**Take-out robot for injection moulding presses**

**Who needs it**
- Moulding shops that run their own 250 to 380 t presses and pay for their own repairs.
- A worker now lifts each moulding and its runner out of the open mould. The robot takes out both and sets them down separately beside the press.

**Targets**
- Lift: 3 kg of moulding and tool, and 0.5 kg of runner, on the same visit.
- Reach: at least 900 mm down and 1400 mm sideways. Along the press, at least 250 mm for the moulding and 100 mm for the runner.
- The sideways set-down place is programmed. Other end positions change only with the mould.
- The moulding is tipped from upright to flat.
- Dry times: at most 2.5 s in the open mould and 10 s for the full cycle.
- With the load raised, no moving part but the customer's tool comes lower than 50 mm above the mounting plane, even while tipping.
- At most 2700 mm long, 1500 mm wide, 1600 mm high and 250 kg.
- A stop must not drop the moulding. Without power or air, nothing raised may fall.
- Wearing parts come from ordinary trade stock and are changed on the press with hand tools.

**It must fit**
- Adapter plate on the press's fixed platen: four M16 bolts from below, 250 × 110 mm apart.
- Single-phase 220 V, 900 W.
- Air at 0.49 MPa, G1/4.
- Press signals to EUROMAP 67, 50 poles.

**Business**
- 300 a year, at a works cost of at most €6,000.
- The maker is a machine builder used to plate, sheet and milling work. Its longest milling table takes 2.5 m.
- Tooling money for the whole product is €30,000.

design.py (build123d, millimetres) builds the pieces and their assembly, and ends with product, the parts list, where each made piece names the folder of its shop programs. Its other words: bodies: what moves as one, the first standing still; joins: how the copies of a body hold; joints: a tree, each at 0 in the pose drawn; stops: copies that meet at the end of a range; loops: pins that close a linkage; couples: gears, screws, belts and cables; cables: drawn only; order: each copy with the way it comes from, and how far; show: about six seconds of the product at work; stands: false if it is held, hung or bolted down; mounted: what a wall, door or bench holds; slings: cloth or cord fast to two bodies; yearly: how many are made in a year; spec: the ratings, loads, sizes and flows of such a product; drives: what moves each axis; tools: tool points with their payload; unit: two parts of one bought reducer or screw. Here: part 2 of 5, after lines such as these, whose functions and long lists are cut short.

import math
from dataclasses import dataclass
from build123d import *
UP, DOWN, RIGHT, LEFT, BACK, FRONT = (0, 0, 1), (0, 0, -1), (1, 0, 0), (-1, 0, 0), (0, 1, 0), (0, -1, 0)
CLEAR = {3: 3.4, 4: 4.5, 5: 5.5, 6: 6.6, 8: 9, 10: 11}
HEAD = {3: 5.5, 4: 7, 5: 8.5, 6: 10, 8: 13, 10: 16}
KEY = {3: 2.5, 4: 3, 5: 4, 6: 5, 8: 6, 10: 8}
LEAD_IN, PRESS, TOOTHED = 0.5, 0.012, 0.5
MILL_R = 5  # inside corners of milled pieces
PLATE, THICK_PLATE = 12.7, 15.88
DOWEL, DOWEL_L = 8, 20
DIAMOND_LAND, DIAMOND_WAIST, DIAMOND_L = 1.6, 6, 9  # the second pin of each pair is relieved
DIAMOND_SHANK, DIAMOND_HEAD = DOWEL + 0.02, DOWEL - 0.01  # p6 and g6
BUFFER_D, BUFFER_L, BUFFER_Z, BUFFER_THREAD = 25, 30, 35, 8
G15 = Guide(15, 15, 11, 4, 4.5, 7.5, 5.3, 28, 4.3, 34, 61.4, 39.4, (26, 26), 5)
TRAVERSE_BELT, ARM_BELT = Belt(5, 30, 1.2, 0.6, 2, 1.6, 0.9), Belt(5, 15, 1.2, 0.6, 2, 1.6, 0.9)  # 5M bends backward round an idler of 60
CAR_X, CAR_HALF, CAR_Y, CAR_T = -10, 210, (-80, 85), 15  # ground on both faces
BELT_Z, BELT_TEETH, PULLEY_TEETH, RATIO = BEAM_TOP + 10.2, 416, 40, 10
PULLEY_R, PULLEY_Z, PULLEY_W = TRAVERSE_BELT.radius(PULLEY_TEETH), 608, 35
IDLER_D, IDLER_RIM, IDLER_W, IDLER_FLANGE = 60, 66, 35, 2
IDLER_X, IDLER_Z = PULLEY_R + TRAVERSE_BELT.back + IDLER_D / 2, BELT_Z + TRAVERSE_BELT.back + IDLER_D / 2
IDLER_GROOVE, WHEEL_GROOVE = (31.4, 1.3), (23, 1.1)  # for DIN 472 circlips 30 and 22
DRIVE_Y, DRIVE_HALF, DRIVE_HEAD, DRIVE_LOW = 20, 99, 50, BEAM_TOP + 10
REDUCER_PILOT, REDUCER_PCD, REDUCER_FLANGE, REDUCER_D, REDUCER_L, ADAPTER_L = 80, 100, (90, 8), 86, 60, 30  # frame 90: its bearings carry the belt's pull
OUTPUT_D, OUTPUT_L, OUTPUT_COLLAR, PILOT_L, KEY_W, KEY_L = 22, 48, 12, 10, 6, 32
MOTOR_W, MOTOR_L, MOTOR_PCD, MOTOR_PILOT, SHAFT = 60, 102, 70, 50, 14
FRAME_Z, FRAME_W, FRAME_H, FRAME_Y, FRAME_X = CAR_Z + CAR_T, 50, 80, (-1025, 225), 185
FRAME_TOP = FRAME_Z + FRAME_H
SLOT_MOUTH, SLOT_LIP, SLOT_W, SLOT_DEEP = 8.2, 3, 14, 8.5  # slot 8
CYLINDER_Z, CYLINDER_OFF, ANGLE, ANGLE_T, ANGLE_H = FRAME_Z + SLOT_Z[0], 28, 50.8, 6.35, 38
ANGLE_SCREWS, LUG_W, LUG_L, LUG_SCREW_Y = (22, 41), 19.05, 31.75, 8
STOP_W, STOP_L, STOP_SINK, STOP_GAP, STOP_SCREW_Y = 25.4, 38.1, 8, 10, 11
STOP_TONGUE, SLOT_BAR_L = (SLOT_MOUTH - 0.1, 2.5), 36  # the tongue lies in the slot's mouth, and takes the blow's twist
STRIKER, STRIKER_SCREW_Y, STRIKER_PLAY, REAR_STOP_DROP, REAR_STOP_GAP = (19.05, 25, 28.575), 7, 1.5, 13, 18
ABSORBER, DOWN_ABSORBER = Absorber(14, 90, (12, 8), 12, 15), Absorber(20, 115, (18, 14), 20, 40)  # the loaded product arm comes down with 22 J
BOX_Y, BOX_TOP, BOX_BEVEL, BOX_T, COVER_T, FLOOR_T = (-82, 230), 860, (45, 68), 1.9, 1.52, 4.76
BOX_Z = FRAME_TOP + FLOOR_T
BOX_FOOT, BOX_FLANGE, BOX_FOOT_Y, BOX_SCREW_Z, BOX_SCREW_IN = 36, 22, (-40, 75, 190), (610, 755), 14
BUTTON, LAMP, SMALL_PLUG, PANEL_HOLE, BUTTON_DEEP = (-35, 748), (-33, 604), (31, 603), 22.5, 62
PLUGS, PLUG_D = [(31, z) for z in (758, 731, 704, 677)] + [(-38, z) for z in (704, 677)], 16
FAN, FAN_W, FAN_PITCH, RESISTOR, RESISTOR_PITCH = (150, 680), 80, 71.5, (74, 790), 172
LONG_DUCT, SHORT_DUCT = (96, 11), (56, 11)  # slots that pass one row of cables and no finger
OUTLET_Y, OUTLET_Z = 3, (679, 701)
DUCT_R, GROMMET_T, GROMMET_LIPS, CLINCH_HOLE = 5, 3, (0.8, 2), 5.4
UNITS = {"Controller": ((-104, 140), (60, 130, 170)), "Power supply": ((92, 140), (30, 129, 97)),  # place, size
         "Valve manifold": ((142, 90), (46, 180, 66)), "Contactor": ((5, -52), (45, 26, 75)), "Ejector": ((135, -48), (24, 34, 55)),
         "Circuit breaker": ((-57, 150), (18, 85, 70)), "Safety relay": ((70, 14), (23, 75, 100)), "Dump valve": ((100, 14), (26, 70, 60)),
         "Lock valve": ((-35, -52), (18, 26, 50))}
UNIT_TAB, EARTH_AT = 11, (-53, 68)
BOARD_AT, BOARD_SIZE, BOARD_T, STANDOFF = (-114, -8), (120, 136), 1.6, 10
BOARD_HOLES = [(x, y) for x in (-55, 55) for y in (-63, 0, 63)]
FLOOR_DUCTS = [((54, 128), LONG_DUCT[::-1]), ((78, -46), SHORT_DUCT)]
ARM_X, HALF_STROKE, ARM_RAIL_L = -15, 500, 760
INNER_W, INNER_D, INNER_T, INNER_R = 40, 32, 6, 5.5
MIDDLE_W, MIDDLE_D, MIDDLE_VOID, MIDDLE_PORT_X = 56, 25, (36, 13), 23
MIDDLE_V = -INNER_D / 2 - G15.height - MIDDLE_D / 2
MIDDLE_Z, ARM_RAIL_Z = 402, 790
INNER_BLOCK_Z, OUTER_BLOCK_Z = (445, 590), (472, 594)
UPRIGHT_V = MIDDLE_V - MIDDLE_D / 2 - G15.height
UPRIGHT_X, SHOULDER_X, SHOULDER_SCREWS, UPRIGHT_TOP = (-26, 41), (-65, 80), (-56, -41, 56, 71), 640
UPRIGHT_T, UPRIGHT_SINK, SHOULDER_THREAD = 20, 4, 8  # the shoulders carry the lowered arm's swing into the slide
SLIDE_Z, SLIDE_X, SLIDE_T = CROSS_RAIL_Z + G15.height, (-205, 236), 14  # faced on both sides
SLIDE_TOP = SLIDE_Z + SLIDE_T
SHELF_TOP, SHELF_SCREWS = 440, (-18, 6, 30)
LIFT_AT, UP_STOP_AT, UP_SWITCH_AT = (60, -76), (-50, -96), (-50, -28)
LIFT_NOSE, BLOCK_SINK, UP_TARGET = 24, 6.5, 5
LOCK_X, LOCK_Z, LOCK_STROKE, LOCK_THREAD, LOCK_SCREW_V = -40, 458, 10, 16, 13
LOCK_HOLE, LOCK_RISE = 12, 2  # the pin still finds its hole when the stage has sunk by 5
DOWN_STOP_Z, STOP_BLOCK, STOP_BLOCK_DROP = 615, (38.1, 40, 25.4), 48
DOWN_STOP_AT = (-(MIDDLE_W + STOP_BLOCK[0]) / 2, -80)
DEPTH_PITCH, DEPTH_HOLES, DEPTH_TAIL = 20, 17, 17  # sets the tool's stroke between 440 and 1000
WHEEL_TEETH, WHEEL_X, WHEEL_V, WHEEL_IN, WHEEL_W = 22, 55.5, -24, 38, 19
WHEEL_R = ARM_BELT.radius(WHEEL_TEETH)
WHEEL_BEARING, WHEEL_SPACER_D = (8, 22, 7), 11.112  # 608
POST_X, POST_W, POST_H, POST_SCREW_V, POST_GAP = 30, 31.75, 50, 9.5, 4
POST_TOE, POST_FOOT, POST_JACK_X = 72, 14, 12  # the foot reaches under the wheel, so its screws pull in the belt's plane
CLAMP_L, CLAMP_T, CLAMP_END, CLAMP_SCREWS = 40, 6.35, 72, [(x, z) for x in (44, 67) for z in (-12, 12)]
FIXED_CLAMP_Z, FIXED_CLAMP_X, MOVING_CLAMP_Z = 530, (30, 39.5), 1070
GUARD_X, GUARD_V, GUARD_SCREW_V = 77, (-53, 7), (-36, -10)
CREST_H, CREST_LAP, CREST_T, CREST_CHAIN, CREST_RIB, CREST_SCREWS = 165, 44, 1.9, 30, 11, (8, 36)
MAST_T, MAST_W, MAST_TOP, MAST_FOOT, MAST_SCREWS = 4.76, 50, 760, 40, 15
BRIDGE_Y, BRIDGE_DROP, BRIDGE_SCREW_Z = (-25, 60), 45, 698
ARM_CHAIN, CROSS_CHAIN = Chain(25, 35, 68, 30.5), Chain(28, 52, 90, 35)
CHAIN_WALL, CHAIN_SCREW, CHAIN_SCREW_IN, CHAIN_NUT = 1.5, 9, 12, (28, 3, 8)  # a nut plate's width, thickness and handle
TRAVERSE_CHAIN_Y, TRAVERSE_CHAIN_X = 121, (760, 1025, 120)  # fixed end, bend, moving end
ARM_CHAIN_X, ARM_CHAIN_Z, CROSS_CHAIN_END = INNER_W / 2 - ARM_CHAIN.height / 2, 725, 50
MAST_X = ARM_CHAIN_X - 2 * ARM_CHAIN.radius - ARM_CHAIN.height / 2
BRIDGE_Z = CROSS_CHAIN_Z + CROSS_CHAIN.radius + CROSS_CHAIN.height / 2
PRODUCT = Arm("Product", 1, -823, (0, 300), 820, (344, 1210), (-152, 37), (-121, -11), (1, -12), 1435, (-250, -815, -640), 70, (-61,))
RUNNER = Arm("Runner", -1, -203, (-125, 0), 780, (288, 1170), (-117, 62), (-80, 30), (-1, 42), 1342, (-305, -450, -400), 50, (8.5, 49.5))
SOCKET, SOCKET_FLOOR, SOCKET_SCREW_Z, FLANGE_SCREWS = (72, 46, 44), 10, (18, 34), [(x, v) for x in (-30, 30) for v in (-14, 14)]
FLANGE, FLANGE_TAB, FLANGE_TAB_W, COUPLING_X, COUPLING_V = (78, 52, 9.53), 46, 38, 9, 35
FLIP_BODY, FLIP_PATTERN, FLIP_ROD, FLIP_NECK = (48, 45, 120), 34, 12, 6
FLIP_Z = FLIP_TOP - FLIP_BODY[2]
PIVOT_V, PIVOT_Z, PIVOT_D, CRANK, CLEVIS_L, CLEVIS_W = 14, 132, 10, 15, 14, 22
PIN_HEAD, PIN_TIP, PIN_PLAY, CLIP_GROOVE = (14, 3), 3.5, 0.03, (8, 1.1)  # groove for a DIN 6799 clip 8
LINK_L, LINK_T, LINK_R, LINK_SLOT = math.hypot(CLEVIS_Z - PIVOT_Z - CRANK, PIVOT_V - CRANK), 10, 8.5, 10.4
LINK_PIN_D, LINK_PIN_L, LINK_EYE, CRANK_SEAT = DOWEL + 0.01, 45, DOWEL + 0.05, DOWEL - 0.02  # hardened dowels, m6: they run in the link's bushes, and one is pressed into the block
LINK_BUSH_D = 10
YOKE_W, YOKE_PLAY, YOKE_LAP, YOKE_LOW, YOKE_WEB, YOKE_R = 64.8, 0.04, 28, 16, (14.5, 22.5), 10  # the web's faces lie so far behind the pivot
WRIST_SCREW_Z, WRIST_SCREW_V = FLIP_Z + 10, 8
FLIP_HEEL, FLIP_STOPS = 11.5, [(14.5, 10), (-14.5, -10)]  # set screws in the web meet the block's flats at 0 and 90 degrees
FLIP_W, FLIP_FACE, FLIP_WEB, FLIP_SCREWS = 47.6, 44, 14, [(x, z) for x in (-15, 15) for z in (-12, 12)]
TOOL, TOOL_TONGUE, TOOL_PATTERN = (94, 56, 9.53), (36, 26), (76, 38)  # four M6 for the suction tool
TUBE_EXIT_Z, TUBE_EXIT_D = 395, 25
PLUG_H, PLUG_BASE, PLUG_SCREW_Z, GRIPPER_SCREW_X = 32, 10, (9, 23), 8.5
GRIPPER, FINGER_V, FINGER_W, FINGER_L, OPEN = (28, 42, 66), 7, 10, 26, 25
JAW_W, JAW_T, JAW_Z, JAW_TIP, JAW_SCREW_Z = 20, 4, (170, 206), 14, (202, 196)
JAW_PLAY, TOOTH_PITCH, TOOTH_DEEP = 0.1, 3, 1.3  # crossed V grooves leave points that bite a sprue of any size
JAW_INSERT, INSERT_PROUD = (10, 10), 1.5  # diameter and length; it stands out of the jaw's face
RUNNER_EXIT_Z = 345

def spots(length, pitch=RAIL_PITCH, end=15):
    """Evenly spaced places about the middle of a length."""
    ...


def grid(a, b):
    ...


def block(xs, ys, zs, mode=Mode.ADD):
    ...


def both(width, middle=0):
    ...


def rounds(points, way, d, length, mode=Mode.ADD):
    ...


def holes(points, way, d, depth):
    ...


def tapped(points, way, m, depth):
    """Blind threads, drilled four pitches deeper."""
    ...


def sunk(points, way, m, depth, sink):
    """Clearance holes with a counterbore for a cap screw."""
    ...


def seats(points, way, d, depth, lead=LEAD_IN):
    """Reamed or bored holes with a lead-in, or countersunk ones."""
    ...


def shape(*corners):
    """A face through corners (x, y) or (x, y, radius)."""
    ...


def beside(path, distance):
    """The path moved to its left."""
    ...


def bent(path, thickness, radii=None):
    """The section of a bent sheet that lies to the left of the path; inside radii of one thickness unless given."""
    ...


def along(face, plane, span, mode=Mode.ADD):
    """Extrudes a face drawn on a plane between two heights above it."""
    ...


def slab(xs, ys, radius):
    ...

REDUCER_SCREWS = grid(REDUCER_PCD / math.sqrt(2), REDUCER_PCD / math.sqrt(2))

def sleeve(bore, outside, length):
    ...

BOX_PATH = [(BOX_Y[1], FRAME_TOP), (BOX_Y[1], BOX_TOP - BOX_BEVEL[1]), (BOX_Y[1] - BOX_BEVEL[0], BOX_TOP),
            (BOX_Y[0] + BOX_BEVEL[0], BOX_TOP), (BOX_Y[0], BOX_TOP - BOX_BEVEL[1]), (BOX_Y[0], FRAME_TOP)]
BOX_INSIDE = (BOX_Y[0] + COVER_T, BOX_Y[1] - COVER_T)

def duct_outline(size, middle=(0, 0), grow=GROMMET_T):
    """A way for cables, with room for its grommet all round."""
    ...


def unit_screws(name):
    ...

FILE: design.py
def make_box_floor():
    with BuildPart() as floor:
        along(slab(both(2 * CAR_HALF), (BOX_INSIDE[0] + 0.5, BOX_INSIDE[1] - 0.5), 3), Plane.XY, (0, FLOOR_T))
        along(slab(both(2 * DRIVE_HEAD + 10), (-DRIVE_Y - 1, DRIVE_Y + PLATE + 3), 4), Plane.XY, (0, FLOOR_T), Mode.SUBTRACT)
        for middle, size in FLOOR_DUCTS:
            along(duct_outline(size, middle), Plane.XY, (0, FLOOR_T), Mode.SUBTRACT)
        holes([(x, y, FLOOR_T) for x in both(2 * FRAME_X) for y in BOX_FOOT_Y], DOWN, CLEAR[5], FLOOR_T)
        holes([(x, y, FLOOR_T) for name in UNITS for x, y in unit_screws(name)], DOWN, 4, FLOOR_T)
        holes([(*EARTH_AT, FLOOR_T)], DOWN, 4, FLOOR_T)
        holes([(BOARD_AT[0] + x, BOARD_AT[1] + y, FLOOR_T) for x, y in BOARD_HOLES], DOWN, 3, FLOOR_T)
    return floor.part


def box_wall(inward):
    """An end wall, with its outer face on x = 0 and its foot on z = 0."""
    relief, top = 2 * BOX_T, [(y, z - BOX_Z) for y, z in beside(BOX_PATH, COVER_T + 0.3)[1:-1]]
    (y0, y1), (z0, z1) = BOX_INSIDE, (BOX_SCREW_Z[0] - 25 - BOX_Z, BOX_SCREW_Z[1] + 15 - BOX_Z)
    flip = (lambda face: face) if inward > 0 else (lambda face: face.mirror(Plane.YZ))
    with BuildPart() as wall:
        along(shape((y0 + relief, relief), (y1 - relief, relief), (y1 - relief, z1 + 2), (top[0][0], z1 + 2), *[(*p, 4) for p in top],
                    (top[-1][0], z1 + 2), (y0 + relief, z1 + 2)), Plane.YZ, (0, inward * BOX_T))
        along(flip(bent([(0, 3 * BOX_T), (0, 0), (BOX_FOOT, 0)], BOX_T)), Plane.XZ, (-y0 - 24, -y1 + 24))
        along(flip(bent([(0, y0 + 3 * BOX_T), (0, y0), (BOX_FLANGE, y0)], BOX_T)), Plane.XY, (z0, z1))
        along(flip(bent([(BOX_FLANGE, y1), (0, y1), (0, y1 - 3 * BOX_T)], BOX_T)), Plane.XY, (z0, z1))
        holes([(inward * (CAR_HALF - FRAME_X), y, 0) for y in BOX_FOOT_Y], UP, CLEAR[5], BOX_T)
        for y, way in ((y0, BACK), (y1, FRONT)):
            holes([(inward * BOX_SCREW_IN, y, z - BOX_Z) for z in BOX_SCREW_Z], way, CLINCH_HOLE, BOX_T)
    return wall.part


def make_panel_wall():
    with BuildPart() as wall:
        add(box_wall(-1))
        for places, d in (([BUTTON, LAMP], PANEL_HOLE), (PLUGS, PLUG_D), ([SMALL_PLUG], 8)):
            holes([(0, y, z - BOX_Z) for y, z in places], LEFT, d, BOX_T)
    return wall.part


def make_fan_wall():
    with BuildPart() as wall:
        add(box_wall(1))
        for k in range(-3, 4):
            along(slab(both(2 * math.sqrt(37 ** 2 - (10 * k) ** 2) - 4, FAN[0]), both(6, FAN[1] - BOX_Z + 10 * k), 2.9), Plane.YZ, (0, BOX_T), Mode.SUBTRACT)
        for z in OUTLET_Z:
            along(duct_outline(LONG_DUCT, (OUTLET_Y, z - BOX_Z)), Plane.YZ, (0, BOX_T), Mode.SUBTRACT)
        holes([(0, FAN[0] + y, FAN[1] + z - BOX_Z) for y, z in grid(FAN_PITCH, FAN_PITCH)], RIGHT, CLEAR[4], BOX_T)
        holes([(0, y, RESISTOR[1] - BOX_Z) for y in both(RESISTOR_PITCH, RESISTOR[0])], RIGHT, CLEAR[4], BOX_T)
    return wall.part


def make_box_cover():
    with BuildPart() as cover:
        along(bent([(y, z - FRAME_TOP) for y, z in BOX_PATH], COVER_T, [2] * 4), Plane.YZ, both(2 * CAR_HALF))
        for y, way in ((BOX_Y[0], BACK), (BOX_Y[1], FRONT)):
            holes([(x, y, z - FRAME_TOP) for x in both(2 * (CAR_HALF - BOX_SCREW_IN)) for z in BOX_SCREW_Z], way, CLEAR[4], COVER_T)
        for k in range(8):  # air outlet
            along(slab(both(120, 40), both(5, 120 + 12 * k), 2.4), Plane.XZ, (-BOX_Y[1], COVER_T - BOX_Y[1]), Mode.SUBTRACT)
    return cover.part


def make_io_board():
    with BuildPart() as board:
        with BuildSketch():
            Rectangle(*BOARD_SIZE)
            with Locations(*BOARD_HOLES):
                Circle(1.6, mode=Mode.SUBTRACT)
        extrude(amount=BOARD_T)
    return board.part


# ---- Slides

FRAME_INNER = FRAME_X - FRAME_W / 2
UPRIGHT_MID = UPRIGHT_V - UPRIGHT_T / 2
STRIKER_X = CAR_X + CAR_HALF + STRIKER_PLAY + STRIKER[0] / 2 - ARM_X


def lug_x(arm):
    return CAR_X + arm.lug[0] * (FRAME_INNER - CYLINDER_OFF) - ARM_X


def slide_blocks(arm):
    return [(CAR_X + x - ARM_X, v) for x in both(2 * FRAME_X) for v in arm.block_v]


def slide_plate(arm):
    s, (x0, x1), (v0, v1) = arm.side, SLIDE_X, arm.slide_v
    back, step = UPRIGHT_V - UPRIGHT_T - 2, UPRIGHT_V + 0.5
    left, right = UPRIGHT_X[0] - MILL_R - 1, UPRIGHT_X[1] + MILL_R + 1  # clear of the fillets under the upright's shoulders
    window = [(right, step, 2), (100, step, 6), (100, -50, 6), (GUARD_X + 5, -50, 3), (GUARD_X + 5, 24, 6), (left, 24, 6)]
    with BuildPart() as plate:
        if v0 < back - 10:
            along(slab((x0, x1), (s * v0, s * v1), 6), Plane.XY, (0, SLIDE_T))
            along(shape(*[(x, s * v, r) for x, v, r in [*window, (left, back, 3), (right, back, 3)]]), Plane.XY, (0, SLIDE_T), Mode.SUBTRACT)
        else:
            edge = [(x0, v0, 6), (left, v0, 2), *window[::-1], (right, v0, 2), (x1, v0, 6), (x1, v1, 6), (x0, v1, 6)]
            along(shape(*[(x, s * v, r) for x, v, r in edge]), Plane.XY, (0, SLIDE_T))
        sunk([(x + a, s * v + b, SLIDE_T) for x, v in slide_blocks(arm) for a, b in grid(*G15.pattern)], DOWN, 4, SLIDE_T, BLOCK_SINK)
        holes([(x, s * UPRIGHT_MID, SLIDE_T) for x in SHOULDER_SCREWS], DOWN, CLEAR[SHOULDER_THREAD], SLIDE_T)
        holes([(lug_x(arm), y, SLIDE_T) for y in both(2 * LUG_SCREW_Y, s * arm.lug[1])], DOWN, CLEAR[6], SLIDE_T)
        holes([(MAST_X + 24, y, SLIDE_T) for y in both(2 * MAST_SCREWS)], DOWN, 5, SLIDE_T)
        holes([(DOWN_STOP_AT[0], s * DOWN_STOP_AT[1], SLIDE_T)], DOWN, DOWN_ABSORBER.d, SLIDE_T)
        holes([(STRIKER_X, s * v + y, SLIDE_T) for v in arm.strikers for y in both(2 * STRIKER_SCREW_Y)], DOWN, CLEAR[5], SLIDE_T)
    return plate.part


def make_product_slide_plate():
    return slide_plate(PRODUCT)


def make_runner_slide_plate():
    return slide_plate(RUNNER)


FIXED_CLAMP_SCREWS = [(sum(FIXED_CLAMP_X) / 2, FIXED_CLAMP_Z + z) for z in (-11, 11)]


def make_upright():
    """Lies flat; y = 0 at its lower end. It is counterbored on both faces, as the runner arm's blocks lie on the other one."""
    (x0, x1), (s0, s1), seat, top = UPRIGHT_X, SHOULDER_X, SLIDE_TOP - SHELF_TOP, UPRIGHT_TOP - SHELF_TOP
    with BuildPart() as upright:
        along(shape((x0, 0), (x1, 0), (x1, seat, MILL_R), (s1, seat), (s1, top, 5), (s0, top, 5), (s0, seat), (x0, seat, MILL_R)), Plane.XY, both(UPRIGHT_T))
        for face, way in zip(both(UPRIGHT_T), (UP, DOWN)):
            sunk([(x, z + u - SHELF_TOP, face) for z in OUTER_BLOCK_Z for u, x in grid(*G15.pattern)], way, G15.screw, UPRIGHT_T, UPRIGHT_SINK)
        holes([(x, z - SHELF_TOP, UPRIGHT_T / 2) for x, z in FIXED_CLAMP_SCREWS], DOWN, CLEAR[5], UPRIGHT_T)
        tapped([(x, seat, 0) for x in SHOULDER_SCREWS], BACK, SHOULDER_THREAD, 19)
        tapped([(x, 0, 0) for x in SHELF_SCREWS], BACK, 6, 14)
    return upright.part


def make_cylinder_shelf():
    back = UPRIGHT_V - UPRIGHT_T
    with BuildPart() as shelf:
        along(shape((-66, back, 5), (85, back, 5), (85, GUARD_V[0] - 3, 5), (MIDDLE_W / 2 + 3, GUARD_V[0] - 3, 2), (MIDDLE_W / 2 + 3, UPRIGHT_V + 9, 5),
                    (-MIDDLE_W / 2 - 3, UPRIGHT_V + 9, 5), (-MIDDLE_W / 2 - 3, -16, 5), (-66, -16, 5)), Plane.XY, (0, PLATE))
        holes([(*LIFT_AT, PLATE)], DOWN, LIFT_NOSE + 0.5, PLATE)
        holes([(x, UPRIGHT_MID, PLATE) for x in SHELF_SCREWS], DOWN, CLEAR[6], PLATE)
        holes([(*UP_STOP_AT, PLATE)], DOWN, ABSORBER.d, PLATE)
        holes([(*UP_SWITCH_AT, PLATE)], DOWN, 8, PLATE)
        holes([(LOCK_X, v, PLATE) for v in both(2 * LOCK_SCREW_V, MIDDLE_V)], DOWN, CLEAR[4], PLATE)
    return shelf.part


def make_lock_block():
    with BuildPart() as lock:
        block(both(PLATE), both(34.925), (0, LOCK_Z - SHELF_TOP + 13))
        holes([(PLATE / 2, 0, LOCK_Z - SHELF_TOP)], LEFT, LOCK_THREAD, PLATE)
        tapped([(0, v, 0) for v in both(2 * LOCK_SCREW_V)], UP, 4, 9)
    return lock.part


FIXED_RUN, MOVING_RUN = WHEEL_V - WHEEL_R - ARM_BELT.back, WHEEL_V + WHEEL_R + ARM_BELT.back  # the belt's back in each run


def make_fixed_belt_arm():
    x0, x1 = FIXED_CLAMP_X
    with BuildPart() as arm:
        along(shape((x0, UPRIGHT_V), (x1, UPRIGHT_V), (x1, FIXED_RUN - CLAMP_T), (CLAMP_END, FIXED_RUN - CLAMP_T), (CLAMP_END, FIXED_RUN), (x0, FIXED_RUN)), Plane.XY, (0, CLAMP_L))
        holes([(x, FIXED_RUN, CLAMP_L / 2 + z) for x, z in CLAMP_SCREWS], FRONT, 4, CLAMP_T)
        tapped([(x, UPRIGHT_V, CLAMP_L / 2 + z - FIXED_CLAMP_Z) for x, z in FIXED_CLAMP_SCREWS], BACK, 5, 11)
    return arm.part


def make_moving_belt_arm():
    x0, x1 = INNER_W / 2, INNER_W / 2 + CLAMP_T
    with BuildPart() as arm:
        along(shape((x0, MOVING_RUN), (CLAMP_END, MOVING_RUN), (CLAMP_END, MOVING_RUN + CLAMP_T), (x1, MOVING_RUN + CLAMP_T), (x1, 13), (x0, 13)), Plane.XY, (0, CLAMP_L))
        holes([(x, MOVING_RUN, CLAMP_L / 2 + z) for x, z in CLAMP_SCREWS], BACK, 4, CLAMP_T)
        holes([(x1, 7, z) for z in both(22, CLAMP_L / 2)], LEFT, CLEAR[4], CLAMP_T)
    return arm.part


def make_chain_mast():
    with BuildPart() as mast:
        along(bent([(-MAST_T, MAST_TOP - SLIDE_TOP), (-MAST_T, 0), (MAST_FOOT, 0)], MAST_T), Plane.XZ, both(MAST_W))
        holes([(24, y, 0) for y in both(2 * MAST_SCREWS)], UP, CLEAR[5], MAST_T)
        holes([(0, y, ARM_CHAIN_Z + CHAIN_SCREW_IN - SLIDE_TOP) for y in both(2 * CHAIN_SCREW)], LEFT, CLEAR[4], MAST_T)
        holes([(0, y, BRIDGE_SCREW_Z - SLIDE_TOP) for y in both(2 * MAST_SCREWS)], LEFT, CLEAR[5], MAST_T)
    return mast.part


def chain_bridge(arm):
    """Reaches from the mast, at x = 0, over the crosswise chain's end; z = 0 on the chain."""
    chain = arm.cross_chain[0] - (ARM_X + MAST_X - MAST_T)
    with BuildPart() as bridge:
        along(bent([(0, -BRIDGE_DROP), (0, MAST_T), (chain - CROSS_CHAIN.width / 2, MAST_T)], MAST_T), Plane.XZ, [-y for y in BRIDGE_Y])
        holes([(0, y, BRIDGE_SCREW_Z - BRIDGE_Z) for y in both(2 * MAST_SCREWS)], LEFT, CLEAR[5], MAST_T)
        holes([(x, CROSS_CHAIN_END - CHAIN_SCREW_IN, 0) for x in both(2 * CHAIN_SCREW, chain)], UP, CLEAR[4], MAST_T)
    return bridge.part


def make_product_chain_bridge():
    return chain_bridge(PRODUCT)


def make_runner_chain_bridge():
    return chain_bridge(RUNNER)


# ---- Telescopic stages

def middle_section():
    return slab(both(MIDDLE_W), both(MIDDLE_D), 1.5), slab(both(MIDDLE_VOID[0]), both(MIDDLE_VOID[1]), 0.8)


def depth_holes(stop, count=3):
    """The heights of a depth stop's screws, or of the whole row that it can be moved along."""
    return [stop + STOP_BLOCK[2] / 2 - k * DEPTH_PITCH for k in range(count)]


def middle_stage(arm):
    outline, void = middle_section()
    face, wall, side, way = arm.side * MIDDLE_D / 2, (MIDDLE_D - MIDDLE_VOID[1]) / 2, (MIDDLE_W - MIDDLE_VOID[0]) / 2, arm.way(BACK)
    screws = [(x, z + u - MIDDLE_Z) for z in INNER_BLOCK_Z for u, x in grid(*G15.pattern)]
    with BuildPart() as stage:
        along(outline, Plane.XY, (0, arm.middle_l))
        along(void, Plane.XY, (0, arm.middle_l), Mode.SUBTRACT)
        holes([(0, -face, ARM_RAIL_Z + z - MIDDLE_Z) for z in spots(ARM_RAIL_L)], way, G15.screw, wall)
        holes([(x, -face, z) for x, z in screws], way, 8, wall)
        holes([(x, face, z) for x, z in screws], arm.way(FRONT), CLEAR[4], wall)
        holes([(-MIDDLE_W / 2, 0, LOCK_Z + LOCK_RISE - MIDDLE_Z)], RIGHT, LOCK_HOLE, side)
        holes([(-MIDDLE_W / 2, 0, z - MIDDLE_Z) for z in depth_holes(arm.top - STOP_BLOCK_DROP, DEPTH_HOLES)], RIGHT, 6, side)
        tapped([(x, 0, 0) for x in both(2 * MIDDLE_PORT_X)], UP, 5, 16)
        tapped([(x, 0, arm.middle_l) for x in both(2 * MIDDLE_PORT_X)], DOWN, 5, 16)
    return stage.part


def make_product_middle_stage():
    return middle_stage(PRODUCT)


def make_runner_middle_stage():
    return middle_stage(RUNNER)


def inner_section():
    return slab(both(INNER_W), both(INNER_D), INNER_R), slab(both(INNER_W - 2 * INNER_T), both(INNER_D - 2 * INNER_T), 0.8)


def crest_screw_z(arm):
    return [arm.inner[1] - z for z in CREST_SCREWS]


def inner_stage(arm):
    outline, void = inner_section()
    (z0, z1), face = arm.inner, arm.side * INNER_D / 2
    with BuildPart() as stage:
        along(outline, Plane.XY, (0, z1 - z0))
        along(void, Plane.XY, (0, z1 - z0), Mode.SUBTRACT)
        holes([(0, -face, ARM_RAIL_Z - 2 + z - z0) for z in spots(ARM_RAIL_L)], arm.way(BACK), G15.screw, INNER_T)
        holes([(INNER_W / 2, arm.side * 7, z - z0) for z in both(22, MOVING_CLAMP_Z)], LEFT, 4, INNER_T)
        holes([(INNER_W / 2, 0, z - z0) for z in crest_screw_z(arm)], LEFT, 4, INNER_T)
        if arm is PRODUCT:
            holes([(0, face, TUBE_EXIT_Z - z0)], FRONT, TUBE_EXIT_D, INNER_T)
            for side in (-1, 1):
                holes([(side * INNER_W / 2, 0, z - SOCKET_FLOOR) for z in SOCKET_SCREW_Z], (-side, 0, 0), 5, INNER_T)
        else:
            holes([(0, INNER_D / 2, RUNNER_EXIT_Z - z0)], FRONT, 18, INNER_T)
            holes([(0, face, z) for z in PLUG_SCREW_Z], arm.way(FRONT), CLEAR[5], INNER_T)
    return stage.part


def make_product_inner_stage():
    return inner_stage(PRODUCT)


def make_runner_inner_stage():
    return inner_stage(RUNNER)


NOTCH_X, NOTCH_V = MIDDLE_W / 2, MIDDLE_V + MIDDLE_D / 2 + 2  # the inner stage passes here


def end_plate(outline):
    """A middle stage's end plate, with the holes that both ends have."""
    edge = GUARD_X - COVER_T
    with BuildPart() as plate:
        along(shape(*outline, (edge, GUARD_V[1] - 2, 2), (NOTCH_X, GUARD_V[1] - 2, 2), (NOTCH_X, NOTCH_V, 5)), Plane.XY, (0, THICK_PLATE))
        holes([(x, MIDDLE_V, THICK_PLATE) for x in both(2 * MIDDLE_PORT_X)], DOWN, CLEAR[5], THICK_PLATE)
        holes([(WHEEL_X, v, THICK_PLATE) for v in both(2 * POST_SCREW_V, WHEEL_V)], DOWN, CLEAR[5], THICK_PLATE)
        tapped([(edge, v, THICK_PLATE / 2) for v in GUARD_SCREW_V], LEFT, 4, 10)
    return plate.part


def make_bottom_plate():
    with BuildPart() as plate:
        add(end_plate([(-NOTCH_X, NOTCH_V, 5), (-NOTCH_X, -18, 2), (-60, -18, 4), (-60, -106, 4), (-30, -106, 4), (-18, -94, 6), (GUARD_X - COVER_T, -94, 4)]))
        holes([(*LIFT_AT, THICK_PLATE)], DOWN, CLEAR[10], THICK_PLATE)
        holes([(*UP_SWITCH_AT, THICK_PLATE)], DOWN, UP_TARGET, THICK_PLATE)  # a steel screw head for the arm-up switch
    return plate.part


def make_top_end_plate():
    with BuildPart() as plate:
        add(end_plate([(-NOTCH_X - 2, NOTCH_V, 2), (-NOTCH_X - 2, MIDDLE_V - MIDDLE_D / 2 - 2, 2), (POST_X, MIDDLE_V - MIDDLE_D / 2 - 2, 4),
                       (POST_X + 16, GUARD_V[0] + 2, 6), (GUARD_X - COVER_T, GUARD_V[0] + 2, 2)]))
        holes([(x, WHEEL_V, THICK_PLATE) for x in both(2 * POST_JACK_X, WHEEL_X)], DOWN, 5, THICK_PLATE)  # jack screws lock the belt's tension and set its tracking
    return plate.part


def make_wheel_post():
    with BuildPart() as post:
        face = POST_X + PLATE
        along(shape((POST_X, 0), (POST_TOE, 0), (POST_TOE, POST_FOOT), (face, POST_FOOT, MILL_R), (face, POST_H), (POST_X, POST_H)), Plane.XZ, both(POST_W))
        holes([(face, 0, WHEEL_IN)], LEFT, 8, PLATE)
        holes([(WHEEL_X, v, 0) for v in both(2 * POST_SCREW_V)], UP, 5, POST_FOOT)
    return post.part


def make_depth_stop():
    """A flag whose staff is screwed to the middle stage's side; on the runner arm it is turned round."""
    (w, d, h), staff, low = STOP_BLOCK, DEPTH_TAIL / 2, depth_holes(0)[-1] - 7
    with BuildPart() as stop:
        along(shape((staff, low, 2), (staff, h, 2), (staff - d, h, 2), (staff - d, 0, 2), (-staff, 0, MILL_R), (-staff, low, 2)), Plane.YZ, both(w))
        holes([(0, DOWN_STOP_AT[1] - MIDDLE_V, h)], DOWN, 8, h)
        holes([(w / 2, 0, z) for z in depth_holes(0)], LEFT, CLEAR[6], w)
    return stop.part


def belt_guard(arm):
    """z = 0 at the middle stage's lower end; the web laps over both end plates."""
    (v0, v1), s, relief = GUARD_V, arm.side, 2 * COVER_T
    section = bent([(GUARD_X - 12, v0), (GUARD_X, v0), (GUARD_X, v1), (POST_X + 2, v1)], COVER_T)
    with BuildPart() as guard:
        along(section if s > 0 else section.mirror(Plane.XZ), Plane.XY, (1, arm.middle_l + THICK_PLATE))
        along(slab((s * (v0 + relief + 1), s * (v1 - relief - 1)), (-THICK_PLATE, 10), 2), Plane.YZ, (GUARD_X - COVER_T, GUARD_X))
        holes([(GUARD_X, s * v, z) for v in GUARD_SCREW_V for z in (-THICK_PLATE / 2, arm.middle_l + THICK_PLATE / 2)], LEFT, CLEAR[4], COVER_T)
    return guard.part


def make_product_belt_guard():
    return belt_guard(PRODUCT)


def make_runner_belt_guard():
    return belt_guard(RUNNER)


def make_chain_crest():
    """The channel on top of an inner stage; its web lies on x = 0, and z = 0 at the stage's end."""
    half = ARM_CHAIN.width / 2 + 0.3 + CREST_T + CREST_T
    with BuildPart() as crest:
        along(bent([(-ARM_CHAIN.height, -half), (CREST_T, -half), (CREST_T, half), (-ARM_CHAIN.height, half)], CREST_T), Plane.XY, (-CREST_LAP, CREST_H))
        block((-ARM_CHAIN.height, -CREST_RIB), both(2 * half), (-CREST_LAP, 3), Mode.SUBTRACT)  # clears the rail
        holes([(0, 0, -z) for z in CREST_SCREWS], RIGHT, CLEAR[4], CREST_T)
        holes([(0, y, CREST_CHAIN + CHAIN_SCREW_IN) for y in both(2 * CHAIN_SCREW)], RIGHT, CLEAR[4], CREST_T)
    return crest.part


# ---- Wrist and runner gripper

def make_wrist_socket():
    w, d, h = SOCKET
    with BuildPart() as socket:
        along(slab(both(w), both(d), 3), Plane.XY, (0, h))
        along(slab(both(INNER_W + 0.2), both(INNER_D + 0.2), INNER_R), Plane.XY, (SOCKET_FLOOR, h), Mode.SUBTRACT)
        for side in (-1, 1):
            sunk([(side * w / 2, 0, z) for z in SOCKET_SCREW_Z], (-side, 0, 0), 5, (w - INNER_W) / 2, 5.5)
        tapped([(x, v, 0) for x, v in FLANGE_SCREWS], UP, 5, 12)
    return socket.part


def make_wrist_flange():
    (w, d, t), tab = FLANGE, FLANGE_TAB_W / 2
    with BuildPart() as flange:
        along(shape((-w / 2, -d / 2, 3), (w / 2, -d / 2, 3), (w / 2, d / 2, 3), (tab, d / 2, MILL_R), (tab, FLANGE_TAB, 5), (-tab, FLANGE_TAB, 5), (-tab, d / 2, MILL_R), (-w / 2, d / 2, 3)), Plane.XY, (0, t))
        sunk([(x, v, t) for x, v in grid(FLIP_PATTERN, FLIP_PATTERN)], DOWN, 5, t, 5.3)
        holes([(x, v, t) for x, v in FLANGE_SCREWS], DOWN, CLEAR[5], t)
        holes([(x, COUPLING_V, t) for x in both(2 * COUPLING_X)], DOWN, 10, t)
    return flange.part


def yoke_relief():
    """Seen from the front: the room in which the flip block's heel turns."""
    return slab(both(FLIP_BODY[0] + YOKE_PLAY), (-YOKE_LOW - 2 * YOKE_R, FLIP_Z - PIVOT_Z - 4), YOKE_R)


def make_wrist_yoke():
    """One piece, so both bores are reamed in line. The origin is on the pivot; the web lies on the cylinder's back."""
    (front, seat), rear, top = both(FLIP_BODY[1], -PIVOT_V), YOKE_WEB[1], FLIP_Z + YOKE_LAP - PIVOT_Z
    cheek = (YOKE_W - FLIP_BODY[0] - YOKE_PLAY) / 2
    with BuildPart() as yoke:
        along(shape((front, -YOKE_LOW, 8), (rear, -YOKE_LOW), (rear, top), (front, top, 3)), Plane.YZ, both(YOKE_W))
        block(both(FLIP_BODY[0] + YOKE_PLAY), (front, seat), (-YOKE_LOW, top), Mode.SUBTRACT)
        along(yoke_relief(), Plane.XZ, (-seat, -YOKE_WEB[0]), Mode.SUBTRACT)
        seats([(YOKE_W / 2, 0, 0)], LEFT, PIVOT_D, YOKE_W)
        for side in (-1, 1):
            holes([(side * YOKE_W / 2, v - PIVOT_V, WRIST_SCREW_Z - PIVOT_Z) for v in both(2 * WRIST_SCREW_V)], (-side, 0, 0), CLEAR[5], cheek)
        holes([(x, rear, z) for x, z in FLIP_STOPS], FRONT, 6, rear - YOKE_WEB[0])
    return yoke.part


def make_flip_block():
    """The origin is on the pivot, which runs along x; the tool plate sits on the -y face."""
    heel = FLIP_HEEL
    with BuildPart() as flip:
        along(shape((-FLIP_FACE, -20), (-29, -20, 4), (-16, -heel, 10), (heel, -heel, heel), (heel, 13.5, 1), (-8, 24, 6), (-FLIP_FACE, 24)), Plane.YZ, both(FLIP_W))
        block(both(LINK_SLOT), (FLIP_WEB - FLIP_FACE, 20), (-30, 30), Mode.SUBTRACT)
        seats([(FLIP_W / 2, 0, 0)], LEFT, 14, FLIP_W)
        seats([(FLIP_W / 2, -CRANK, CRANK)], LEFT, CRANK_SEAT, FLIP_W)
        tapped([(x, -FLIP_FACE, z) for x, z in FLIP_SCREWS], BACK, 5, 10)
    return flip.part


def make_wrist_link():
    with BuildPart() as link:
        with BuildSketch(Plane.XY.offset(-LINK_T / 2)):
            SlotCenterToCenter(LINK_L, 2 * LINK_R)
        extrude(amount=LINK_T)
        seats([(x, 0, LINK_T / 2) for x in both(LINK_L)], DOWN, LINK_BUSH_D, LINK_T)
    return link.part


PIN_GRIP = YOKE_W + 0.2


def make_pivot_pin():
    with BuildPart() as pin:
        rounds([(0, 0, 0)], DOWN, *PIN_HEAD)
        rounds([(0, 0, 0)], UP, PIVOT_D - PIN_PLAY, PIN_GRIP + PIN_TIP)
        circles = pin.edges().filter_by(GeomType.CIRCLE).sort_by(Axis.Z)
        chamfer([circles[0], circles[-1]], LEAD_IN)
        holes([(0, 0, PIN_GRIP)], UP, PIVOT_D, CLIP_GROOVE[1])
        rounds([(0, 0, PIN_GRIP)], UP, *CLIP_GROOVE)
    return pin.part


def make_tool_plate():
    (w, h, t), (tongue, rise) = TOOL, TOOL_TONGUE
    with BuildPart() as plate:
        along(shape((-w / 2, -h / 2, 4), (w / 2, -h / 2, 4), (w / 2, h / 2, 4), (tongue / 2, h / 2, MILL_R), (tongue / 2, h / 2 + rise, 4), (-tongue / 2, h / 2 + rise, 4),
                    (-tongue / 2, h / 2, MILL_R), (-w / 2, h / 2, 4)), Plane.XY, (0, t))
        sunk([(x, y, t) for x, y in FLIP_SCREWS], DOWN, 5, t, 5.3)
        holes([(x, y, t) for x, y in grid(*TOOL_PATTERN)], DOWN, 6, t)
    return plate.part


def make_gripper_plug():
    """z = 0 at the inner stage's end."""
    with BuildPart() as plug:
        along(slab(both(INNER_W), both(INNER_D), INNER_R), Plane.XY, (-PLUG_BASE, 0))
        along(slab(both(INNER_W - 2 * INNER_T - 0.2), both(INNER_D - 2 * INNER_T - 0.2), 2), Plane.XY, (0, PLUG_H))
        holes([(x, 0, PLUG_H) for x in both(2 * GRIPPER_SCREW_X)], DOWN, CLEAR[4], PLUG_H + PLUG_BASE)
        holes([(0, -INNER_D / 2, z) for z in PLUG_SCREW_Z], BACK, 5, INNER_D)
    return plug.part


FINGER_OUT = FINGER_V + 5


def make_jaw_insert():
    """Bought. Its base lies on z = 0, and its toothed face on top."""
    d, length = JAW_INSERT
    with BuildPart() as insert:
        rounds([(0, 0, 0)], UP, d, length)
        for u in spots(d, TOOTH_PITCH, 2):
            for plane in (Plane.XZ, Plane.YZ):
                along(shape((u - TOOTH_DEEP, length), (u, length - TOOTH_DEEP), (u + TOOTH_DEEP, length)), plane, both(2 * d), Mode.SUBTRACT)
        holes([(0, 0, 0)], UP, 4, 6)
    return insert.part


def make_runner_jaw():
    """y = 0 where the jaws meet, z = 0 at the tip."""
    height, face, back, seat = JAW_Z[1] - JAW_Z[0], JAW_PLAY + INSERT_PROUD, FINGER_OUT + JAW_T, JAW_PLAY + JAW_INSERT[1]
    with BuildPart() as jaw:
        along(shape((face, 0), (back, 0, 3), (back, height), (FINGER_OUT, height), (FINGER_OUT, JAW_TIP + 4, MILL_R), (face, JAW_TIP)), Plane.YZ, both(JAW_W))
        holes([(0, face, JAW_TIP / 2)], BACK, JAW_INSERT[0] + 0.1, seat - face)
        holes([(0, back, JAW_TIP / 2)], FRONT, CLEAR[4], back - seat + 1)
        holes([(0, FINGER_OUT, z - JAW_Z[0]) for z in JAW_SCREW_Z], BACK, CLEAR[3], JAW_T)
    return jaw.part


# ---- Standard parts

def hexagon(across, zs, mode=Mode.ADD):
    corner = across / math.sqrt(3)
    along(shape(*[(corner * math.cos(k * math.pi / 3), corner * math.sin(k * math.pi / 3)) for k in range(6)]), Plane.XY, zs, mode)


def make_screw(m, length):
    with BuildPart() as screw:
        r, tip = HEAD[m] / 2, 0.1 * m
        revolve(Plane.XZ * shape((0, -length), (m / 2 - tip, -length), (m / 2, tip - length), (m / 2, 0), (r, 0), (r, m - tip), (r - tip, m), (0, m)), Axis.Z)
        hexagon(KEY[m], (0.45 * m, m), Mode.SUBTRACT)
    return screw.part


def make_button_screw(m, length):
    r, h, key = {4: (3.8, 2.2, 2.5), 6: (5.25, 3.3, 4)}[m]
    with BuildPart() as screw:
        revolve(Plane.XZ * shape((0, -length), (0.4 * m, -length), (m / 2, 0.1 * m - length), (m / 2, 0), (r, 0), (r, 0.15 * h), (0.85 * r, 0.5 * h), (0.48 * r, h), (0, h)), Axis.Z)
        hexagon(key, (0.35 * h, h), Mode.SUBTRACT)
    return screw.part


def make_countersunk_screw(m, length):
    with BuildPart() as screw:
        revolve(Plane.XZ * shape((0, -length), (m / 2, -length), (m / 2, -0.62 * m), (1.12 * m, 0), (0, 0)), Axis.Z)
        hexagon(2, (-1.1, 0), Mode.SUBTRACT)
    return screw.part


def make_stud(m, length):
    with BuildPart() as stud:
        rounds([(0, 0, 0)], DOWN, m, length)
    return stud.part


def make_set_screw(m, length):
    with BuildPart() as screw:
        revolve(Plane.XZ * shape((0, -length), (0.4 * m, -length), (m / 2, 0.1 * m - length), (m / 2, 0), (0, 0)), Axis.Z)
        hexagon(m / 2, (-0.6 * m, 0), Mode.SUBTRACT)
    return screw.part


def make_clinch_nut():
    with BuildPart() as nut:
        rounds([(0, 0, 0)], UP, 7.9, 2)
        rounds([(0, 0, 0)], DOWN, CLINCH_HOLE, 0.9)
        holes([(0, 0, 2)], DOWN, 4, 2.9)
    return nut.part


def make_circlip(groove):
    with BuildPart() as clip:
        add(sleeve(0.83 * groove[0], groove[0], groove[1] - 0.1))
        block((0, groove[0]), both(4), (0, groove[1]), Mode.SUBTRACT)
    return clip.part


def make_hex_screw(length):
    with BuildPart() as bolt:
        rounds([(0, 0, 0)], DOWN, 8, length)
        hexagon(13, (0, 5.3))
    return bolt.part


def make_nut(m, across, height):
    with BuildPart() as nut:
        hexagon(across, (0, height))
        holes([(0, 0, 0)], UP, m, height)
    return nut.part


def make_dowel(d, length):
    with BuildPart() as dowel:
        rounds([(0, 0, 0)], UP, d, length)
        chamfer(dowel.edges().filter_by(GeomType.CIRCLE), 0.8)
    return dowel.part


def make_diamond_pin():
    """Its head bears on two lands that face along y, and is free along x, the line to its round partner."""
    shank, head, neck = DIAMOND_SHANK / 2, DIAMOND_HEAD / 2, DOWEL_L - DIAMOND_L
    with BuildPart() as pin:
        revolve(Plane.XZ * shape((0, 0), (shank - LEAD_IN, 0), (shank, LEAD_IN), (shank, neck), (head, neck), (head, DOWEL_L - LEAD_IN), (head - LEAD_IN, DOWEL_L), (0, DOWEL_L)), Axis.Z)
        for side in (-1, 1):
            land, waist, out = side * DIAMOND_LAND / 2, side * DIAMOND_WAIST / 2, side * DOWEL
            relief = shape((land, DOWEL / 2), (waist, 0), (land, -DOWEL / 2), (out, -DOWEL / 2), (out, DOWEL / 2))
            along(relief, Plane.XY, (neck, DOWEL_L), Mode.SUBTRACT)
    return pin.part


def make_slot_nut():
    """Bears on the slot's lips at z = 0, and lies along x."""
    with BuildPart() as nut:
        block(both(15), both(SLOT_W - 0.6), (-5, 0))
        block(both(15), both(SLOT_MOUTH - 0.4), (0, 2))
        holes([(0, 0, 2)], DOWN, 6, 7)
    return nut.part


def make_slot_bar():
    with BuildPart() as bar:
        block(both(SLOT_BAR_L), both(SLOT_W - 0.6), (-5, 0))
        holes([(x, 0, 0) for x in both(2 * STOP_SCREW_Y)], DOWN, 6, 5)
    return bar.part


def make_e_clip():
    with BuildPart() as clip:
        add(sleeve(8, 16, 1))
        block((2, 9), both(6.5), (0, 1), Mode.SUBTRACT)
    return clip.part


def make_standoff(m, across, length):
    with BuildPart() as standoff:
        hexagon(across, (0, length))
        rounds([(0, 0, 0)], DOWN, m, 1.5 * m)
        holes([(0, 0, length)], DOWN, m, 2 * m + 1)
    return standoff.part


# ---- Guides, belts and chains

def rail_section(g, play=0.0):
    w, n, h = g.size / 2 + play, g.waist / 2 + play, g.rail_h
    half = [(w, -play), (w, h * 0.45), (n, h * 0.58), (n, h * 0.68), (w, h * 0.8), (w, h * 0.95 + play), (w - h * 0.05, h + play)]
    return shape(*half, *[(-y, z) for y, z in half[::-1]])


def make_rail(g, length, end=15):
    with BuildPart() as rail:
        along(rail_section(g), Plane.YZ, both(length))
        holes([(x, 0, g.rail_h) for x in spots(length, end=end)], DOWN, g.hole, g.rail_h)
        holes([(x, 0, g.rail_h) for x in spots(length, end=end)], DOWN, g.head, g.sink)
    return rail.part


def make_block(g):
    with BuildPart() as runner:
        block(both(g.steel), both(g.width), (g.gap, g.height))
        block(both(g.length), both(g.width - 1), (g.gap, g.height - 1.2))
        along(rail_section(g, 0.08), Plane.YZ, both(g.length), Mode.SUBTRACT)
        holes([(x, y, g.height) for x, y in grid(*g.pattern)], DOWN, g.screw, g.deep)
    return runner.part


def tooth(belt, grow=0.0):
    """A tooth's corners: along the belt, and outward from the pitch line."""
    return [(-belt.root - grow, -belt.land), (-belt.tip - grow, -belt.land - belt.tooth - grow / 2), (belt.tip + grow, -belt.land - belt.tooth - grow / 2), (belt.root + grow, -belt.land)]


def make_belt_run():
    """The traverse belt where it lies along the beam, teeth down."""
    half = BELT_TEETH * TRAVERSE_BELT.pitch / 2
    teeth = [((k + 0.5) * TRAVERSE_BELT.pitch - half + u, h) for k in range(BELT_TEETH) for u, h in tooth(TRAVERSE_BELT)]
    with BuildPart() as belt:
        along(shape((-half, TRAVERSE_BELT.back), (-half, -TRAVERSE_BELT.land), *teeth, (half, -TRAVERSE_BELT.land), (half, TRAVERSE_BELT.back)), Plane.XZ, both(TRAVERSE_BELT.width))
    return belt.part

def make_belt_loop():
    """The stretch of the same belt that is lifted over the drive pulley; it travels with the carriage. Origin on the pulley"""
    drop, turn, r = PULLEY_Z - IDLER_Z, IDLER_X - PULLEY_R, PULLEY_R

    def point(s, h):
        way, s = math.copysign(1, s), abs(s)
        if s <= r * math.pi / 2:
            return (way * (r + h) * math.sin(s / r), (r + h) * math.cos(s / r))
        if (s := s - r * math.pi / 2) <= drop:
            return (way * (r + h), -s)
        a = (s - drop) / turn
        return (way * (IDLER_X - (turn - h) * math.cos(a)), -drop - (turn - h) * math.sin(a))

    count = int((r * math.pi / 2 + drop + turn * math.pi / 4) / TRAVERSE_BELT.pitch)
    teeth = [point(k * TRAVERSE_BELT.pitch + u, h) for k in range(-count, count + 1) for u, h in tooth(TRAVERSE_BELT)]
    out, low = r + TRAVERSE_BELT.back, -drop - IDLER_D / 2
    with BuildPart() as belt:
        along(shape((IDLER_X - 5, low), (IDLER_X - 5, -drop), (out, -drop), (out, out, out), (-out, out, out), (-out, -drop), (5 - IDLER_X, -drop), (5 - IDLER_X, low)),
              Plane.XZ, both(TRAVERSE_BELT.width))
        along(shape(*teeth, (IDLER_X - 14, low + 0.5), (14 - IDLER_X, low + 0.5)), Plane.XZ, both(TRAVERSE_BELT.width), Mode.SUBTRACT)
        holes([(x, -TRAVERSE_BELT.width, -drop) for x in both(2 * IDLER_X)], BACK, IDLER_D + 0.04, 2 * TRAVERSE_BELT.width)
    return belt.part


def wheel_z(arm):
    return (MIDDLE_Z + WHEEL_IN, arm.top - POST_GAP - WHEEL_IN)


def make_doubling_belt(arm):
    """Endless; the origin is on the lower wheel, whose axis is x."""
    span, r = wheel_z(arm)[1] - wheel_z(arm)[0], WHEEL_R
    half = span + math.pi * r

    def point(s, h):
        way, s = (1, s % half) if s % (2 * half) < half else (-1, s % half)
        if s < math.pi * r / 2:
            v, z = (r + h) * math.sin(s / r), span / 2 + (r + h) * math.cos(s / r)
        elif s < half - math.pi * r / 2:
            v, z = r + h, span / 2 - (s - math.pi * r / 2)
        else:
            v, z = (r + h) * math.sin((half - s) / r), -span / 2 - (r + h) * math.cos((half - s) / r)
        return (way * v, span / 2 + way * z)

    out = r + ARM_BELT.back
    with BuildPart() as belt:
        along(slab(both(2 * out), (-out, span + out), out), Plane.YZ, both(ARM_BELT.width))
        along(shape(*[point(k * ARM_BELT.pitch + u, h) for k in range(round(2 * half / ARM_BELT.pitch)) for u, h in tooth(ARM_BELT)]), Plane.YZ, both(ARM_BELT.width), Mode.SUBTRACT)
    return belt.part


def pulley(belt, teeth, width, rim):
    """A flanged toothed pulley about z, with a groove on +y."""
    r = belt.radius(teeth)
    corners = [((r + h - 0.08) * math.sin(a), (r + h - 0.08) * math.cos(a)) for k in range(teeth) for u, h in tooth(belt, 0.25) for a in [(k * belt.pitch + u) / r]]
    with BuildPart() as wheel:
        along(shape(*corners), Plane.XY, both(belt.width + 1.6))
        for way in (UP, DOWN):
            rounds([Vector(way) * (belt.width / 2 + 0.8)], way, rim, (width - belt.width) / 2 - 0.8)
    return wheel.part


HUB = (DRIVE_Y + PLATE - OUTPUT_L - 0.5, DRIVE_Y + PLATE - OUTPUT_COLLAR)  # from the end washer to the shaft's collar
END_WASHER = (8.4, 30, 3)


def make_drive_pulley():
    with BuildPart() as wheel:
        add(pulley(TRAVERSE_BELT, PULLEY_TEETH, PULLEY_W, 70))
        rounds([(0, 0, 0)], UP, 40, HUB[1])
        holes([(0, 0, HUB[0])], DOWN, END_WASHER[1] + 2, PULLEY_W)
        holes([(0, 0, HUB[0])], UP, OUTPUT_D, OUTPUT_L)
        block(both(KEY_W), (0, OUTPUT_D / 2 + 2.8), HUB, Mode.SUBTRACT)
    return wheel.part


def make_belt_wheel():
    with BuildPart() as wheel:
        add(pulley(ARM_BELT, WHEEL_TEETH, WHEEL_W, 39))
        holes([(0, 0, -7)], UP, 22 - PRESS, WHEEL_W)
        holes([(0, 0, -WHEEL_W / 2)], UP, 19, WHEEL_W)
        holes([(0, 0, WHEEL_BEARING[2])], UP, *WHEEL_GROOVE)
    return wheel.part


def make_belt_clamp(belt, length, width, thickness, screws, hole):
    """A toothed clamp plate under a belt that runs along x, with its pitch line at z = 0."""
    count = round(length / belt.pitch)
    grooves = [((k + 0.5) * belt.pitch - length / 2 + u, h) for k in range(count) for u, h in tooth(belt, 0.1)]
    with BuildPart() as clamp:
        along(shape((-length / 2, -thickness), (-length / 2, -belt.land), *grooves, (length / 2, -belt.land), (length / 2, -thickness)), Plane.XZ, both(belt.width + 1))
        for side in (-1, 1):
            block(both(length), (side * (belt.width + 1) / 2, side * width / 2), (-thickness, belt.back))
        holes([(x, y, belt.back) for x, y in screws], DOWN, hole, thickness + belt.back)
    return clamp.part


def chain_holes(chain, legs):
    out = chain.radius + chain.height / 2
    return [((CHAIN_SCREW_IN - leg, side * out, z), (0, -side, 0)) for side, leg in zip((-1, 1), legs) for z in both(2 * CHAIN_SCREW)]


def make_chain(chain, legs):
    """A cable chain bent about z, its legs at -y and +y running toward -x; each end link has two screw holes."""
    r, h, w, t, (a, b) = chain.radius, chain.height / 2, chain.width / 2, CHAIN_WALL, legs

    def band(half):
        return shape((-a, -r - half), (r + half, -r - half, r + half), (r + half, r + half, r + half), (-b, r + half),
                     (-b, r - half), (r - half, r - half, r - half), (r - half, half - r, r - half), (-a, half - r))

    def place(s):
        if s < a:
            return Location((s - a, -r, 0))
        turn = min((s - a) / r, math.pi)
        return Location((0, 0, 0), (0, 0, math.degrees(turn))) * Pos(s - a - turn * r, -r, 0)

    length = a + b + math.pi * r
    count = round((length - 40) / chain.link)
    pitch = (length - 40) / count
    joints = [place(20 + k * pitch) for k in range(1, count)]
    with BuildPart() as links:
        along(band(h), Plane.XY, (-w, w))
        along(band(h - t), Plane.XY, (t - w, w - t), Mode.SUBTRACT)
        with Locations(*joints):  # open between the crossbars
            Box(0.4 * pitch, 2 * h + 4, 2 * w - 4 * t - 4, mode=Mode.SUBTRACT)
        with Locations(*[j * Pos(0, side * h, 0) for j in joints for side in (-1, 1)]):  # the gaps between side plates
            Box(1.6, h, 2 * w + 2, mode=Mode.SUBTRACT)
        with Locations(*[j * Pos(0.25 * pitch, 0, 0) for j in joints]):  # the link pins' eyes
            Cylinder(2.5, 2 * w + 2, mode=Mode.SUBTRACT)
        for point, way in chain_holes(chain, legs):
            holes([point], way, CLEAR[4], t)
    return links.part


def make_chain_nut():
    """Lies in an end link; its handle, toward +x, stands out of the chain's mouth."""
    width, thick, handle = CHAIN_NUT
    with BuildPart() as plate:
        along(slab((-6, CHAIN_SCREW_IN + handle), both(width), 2), Plane.XY, (0, thick))
        holes([(0, y, 0) for y in both(2 * CHAIN_SCREW)], UP, 4, thick)
    return plate.part


TRAVERSE_LEGS = (TRAVERSE_CHAIN_X[1] - TRAVERSE_CHAIN_X[0], TRAVERSE_CHAIN_X[1] - TRAVERSE_CHAIN_X[2])


def cross_legs(arm):
    _, bend, fixed = arm.cross_chain
    return (fixed - bend, arm.y + CROSS_CHAIN_END - bend)


def arch_z(arm):
    return arm.chain_top - ARM_CHAIN.radius - ARM_CHAIN.height / 2


def arm_legs(arm):
    return (arch_z(arm) - arm.inner[1] - CREST_CHAIN, arch_z(arm) - ARM_CHAIN_Z)


def make_buffer():
    with BuildPart() as buffer:
        rounds([(0, 0, 0)], UP, BUFFER_D, BUFFER_L)
        fillet(buffer.edges().sort_by(Axis.Z)[-1], 4)
        holes([(0, 0, 0)], UP, 8, BUFFER_THREAD)
    return buffer.part


# ---- Servo drive: z runs from the reducer's face to the motor's rear

MOTOR_Z, KEY_Z, KEY_FLOOR = REDUCER_L + ADAPTER_L, 2 - OUTPUT_L, OUTPUT_D / 2 - 3.5
MOTOR_SCREWS = grid(MOTOR_PCD / math.sqrt(2), MOTOR_PCD / math.sqrt(2))


def make_reducer_case():
    flange, thick = REDUCER_FLANGE
    with BuildPart() as case:
        rounds([(0, 0, 0)], DOWN, REDUCER_PILOT - 0.02, PILOT_L)
        along(slab(both(flange), both(flange), 8), Plane.XY, (0, thick))
        rounds([(0, 0, 0)], UP, REDUCER_D, REDUCER_L)
        along(slab(both(MOTOR_W + 4), both(MOTOR_W + 4), 5), Plane.XY, (REDUCER_L, MOTOR_Z))
        holes([(0, 0, -PILOT_L)], UP, 30.06, PILOT_L + 22)
        holes([(0, 0, 22)], UP, 66, 32)
        holes([(0, 0, 54)], UP, 26.06, MOTOR_Z - 54)
        holes([(0, 0, MOTOR_Z)], DOWN, MOTOR_PILOT + 0.02, 4)
        holes([(x, y, 0) for x, y in REDUCER_SCREWS], UP, CLEAR[6], thick)
        holes([(x, y, MOTOR_Z) for x, y in MOTOR_SCREWS], DOWN, 5, 12)
    return case.part


def make_reducer_output():
    with BuildPart() as output:
        rounds([(0, 0, 22.05)], UP, 65, 23)  # planet carrier
        rounds([(0, 0, 22.05)], DOWN, 30, 22.05 + OUTPUT_COLLAR)
        rounds([(0, 0, 0)], DOWN, OUTPUT_D, OUTPUT_L)
        block(both(KEY_W), (KEY_FLOOR, OUTPUT_D), (KEY_Z, KEY_Z + KEY_L), Mode.SUBTRACT)
        holes([(0, 0, -OUTPUT_L)], UP, 8, 19)
    return output.part


def make_reducer_input():
    with BuildPart() as sun:
        rounds([(0, 0, 45.1)], UP, 30, 8.85)
        rounds([(0, 0, 45.1)], UP, 26, MOTOR_Z - 51)
        holes([(0, 0, MOTOR_Z)], DOWN, SHAFT, 31)
    return sun.part


def make_key():
    with BuildPart() as key:
        block(both(KEY_W), (KEY_FLOOR, KEY_FLOOR + KEY_W), (0, KEY_L))
    return key.part
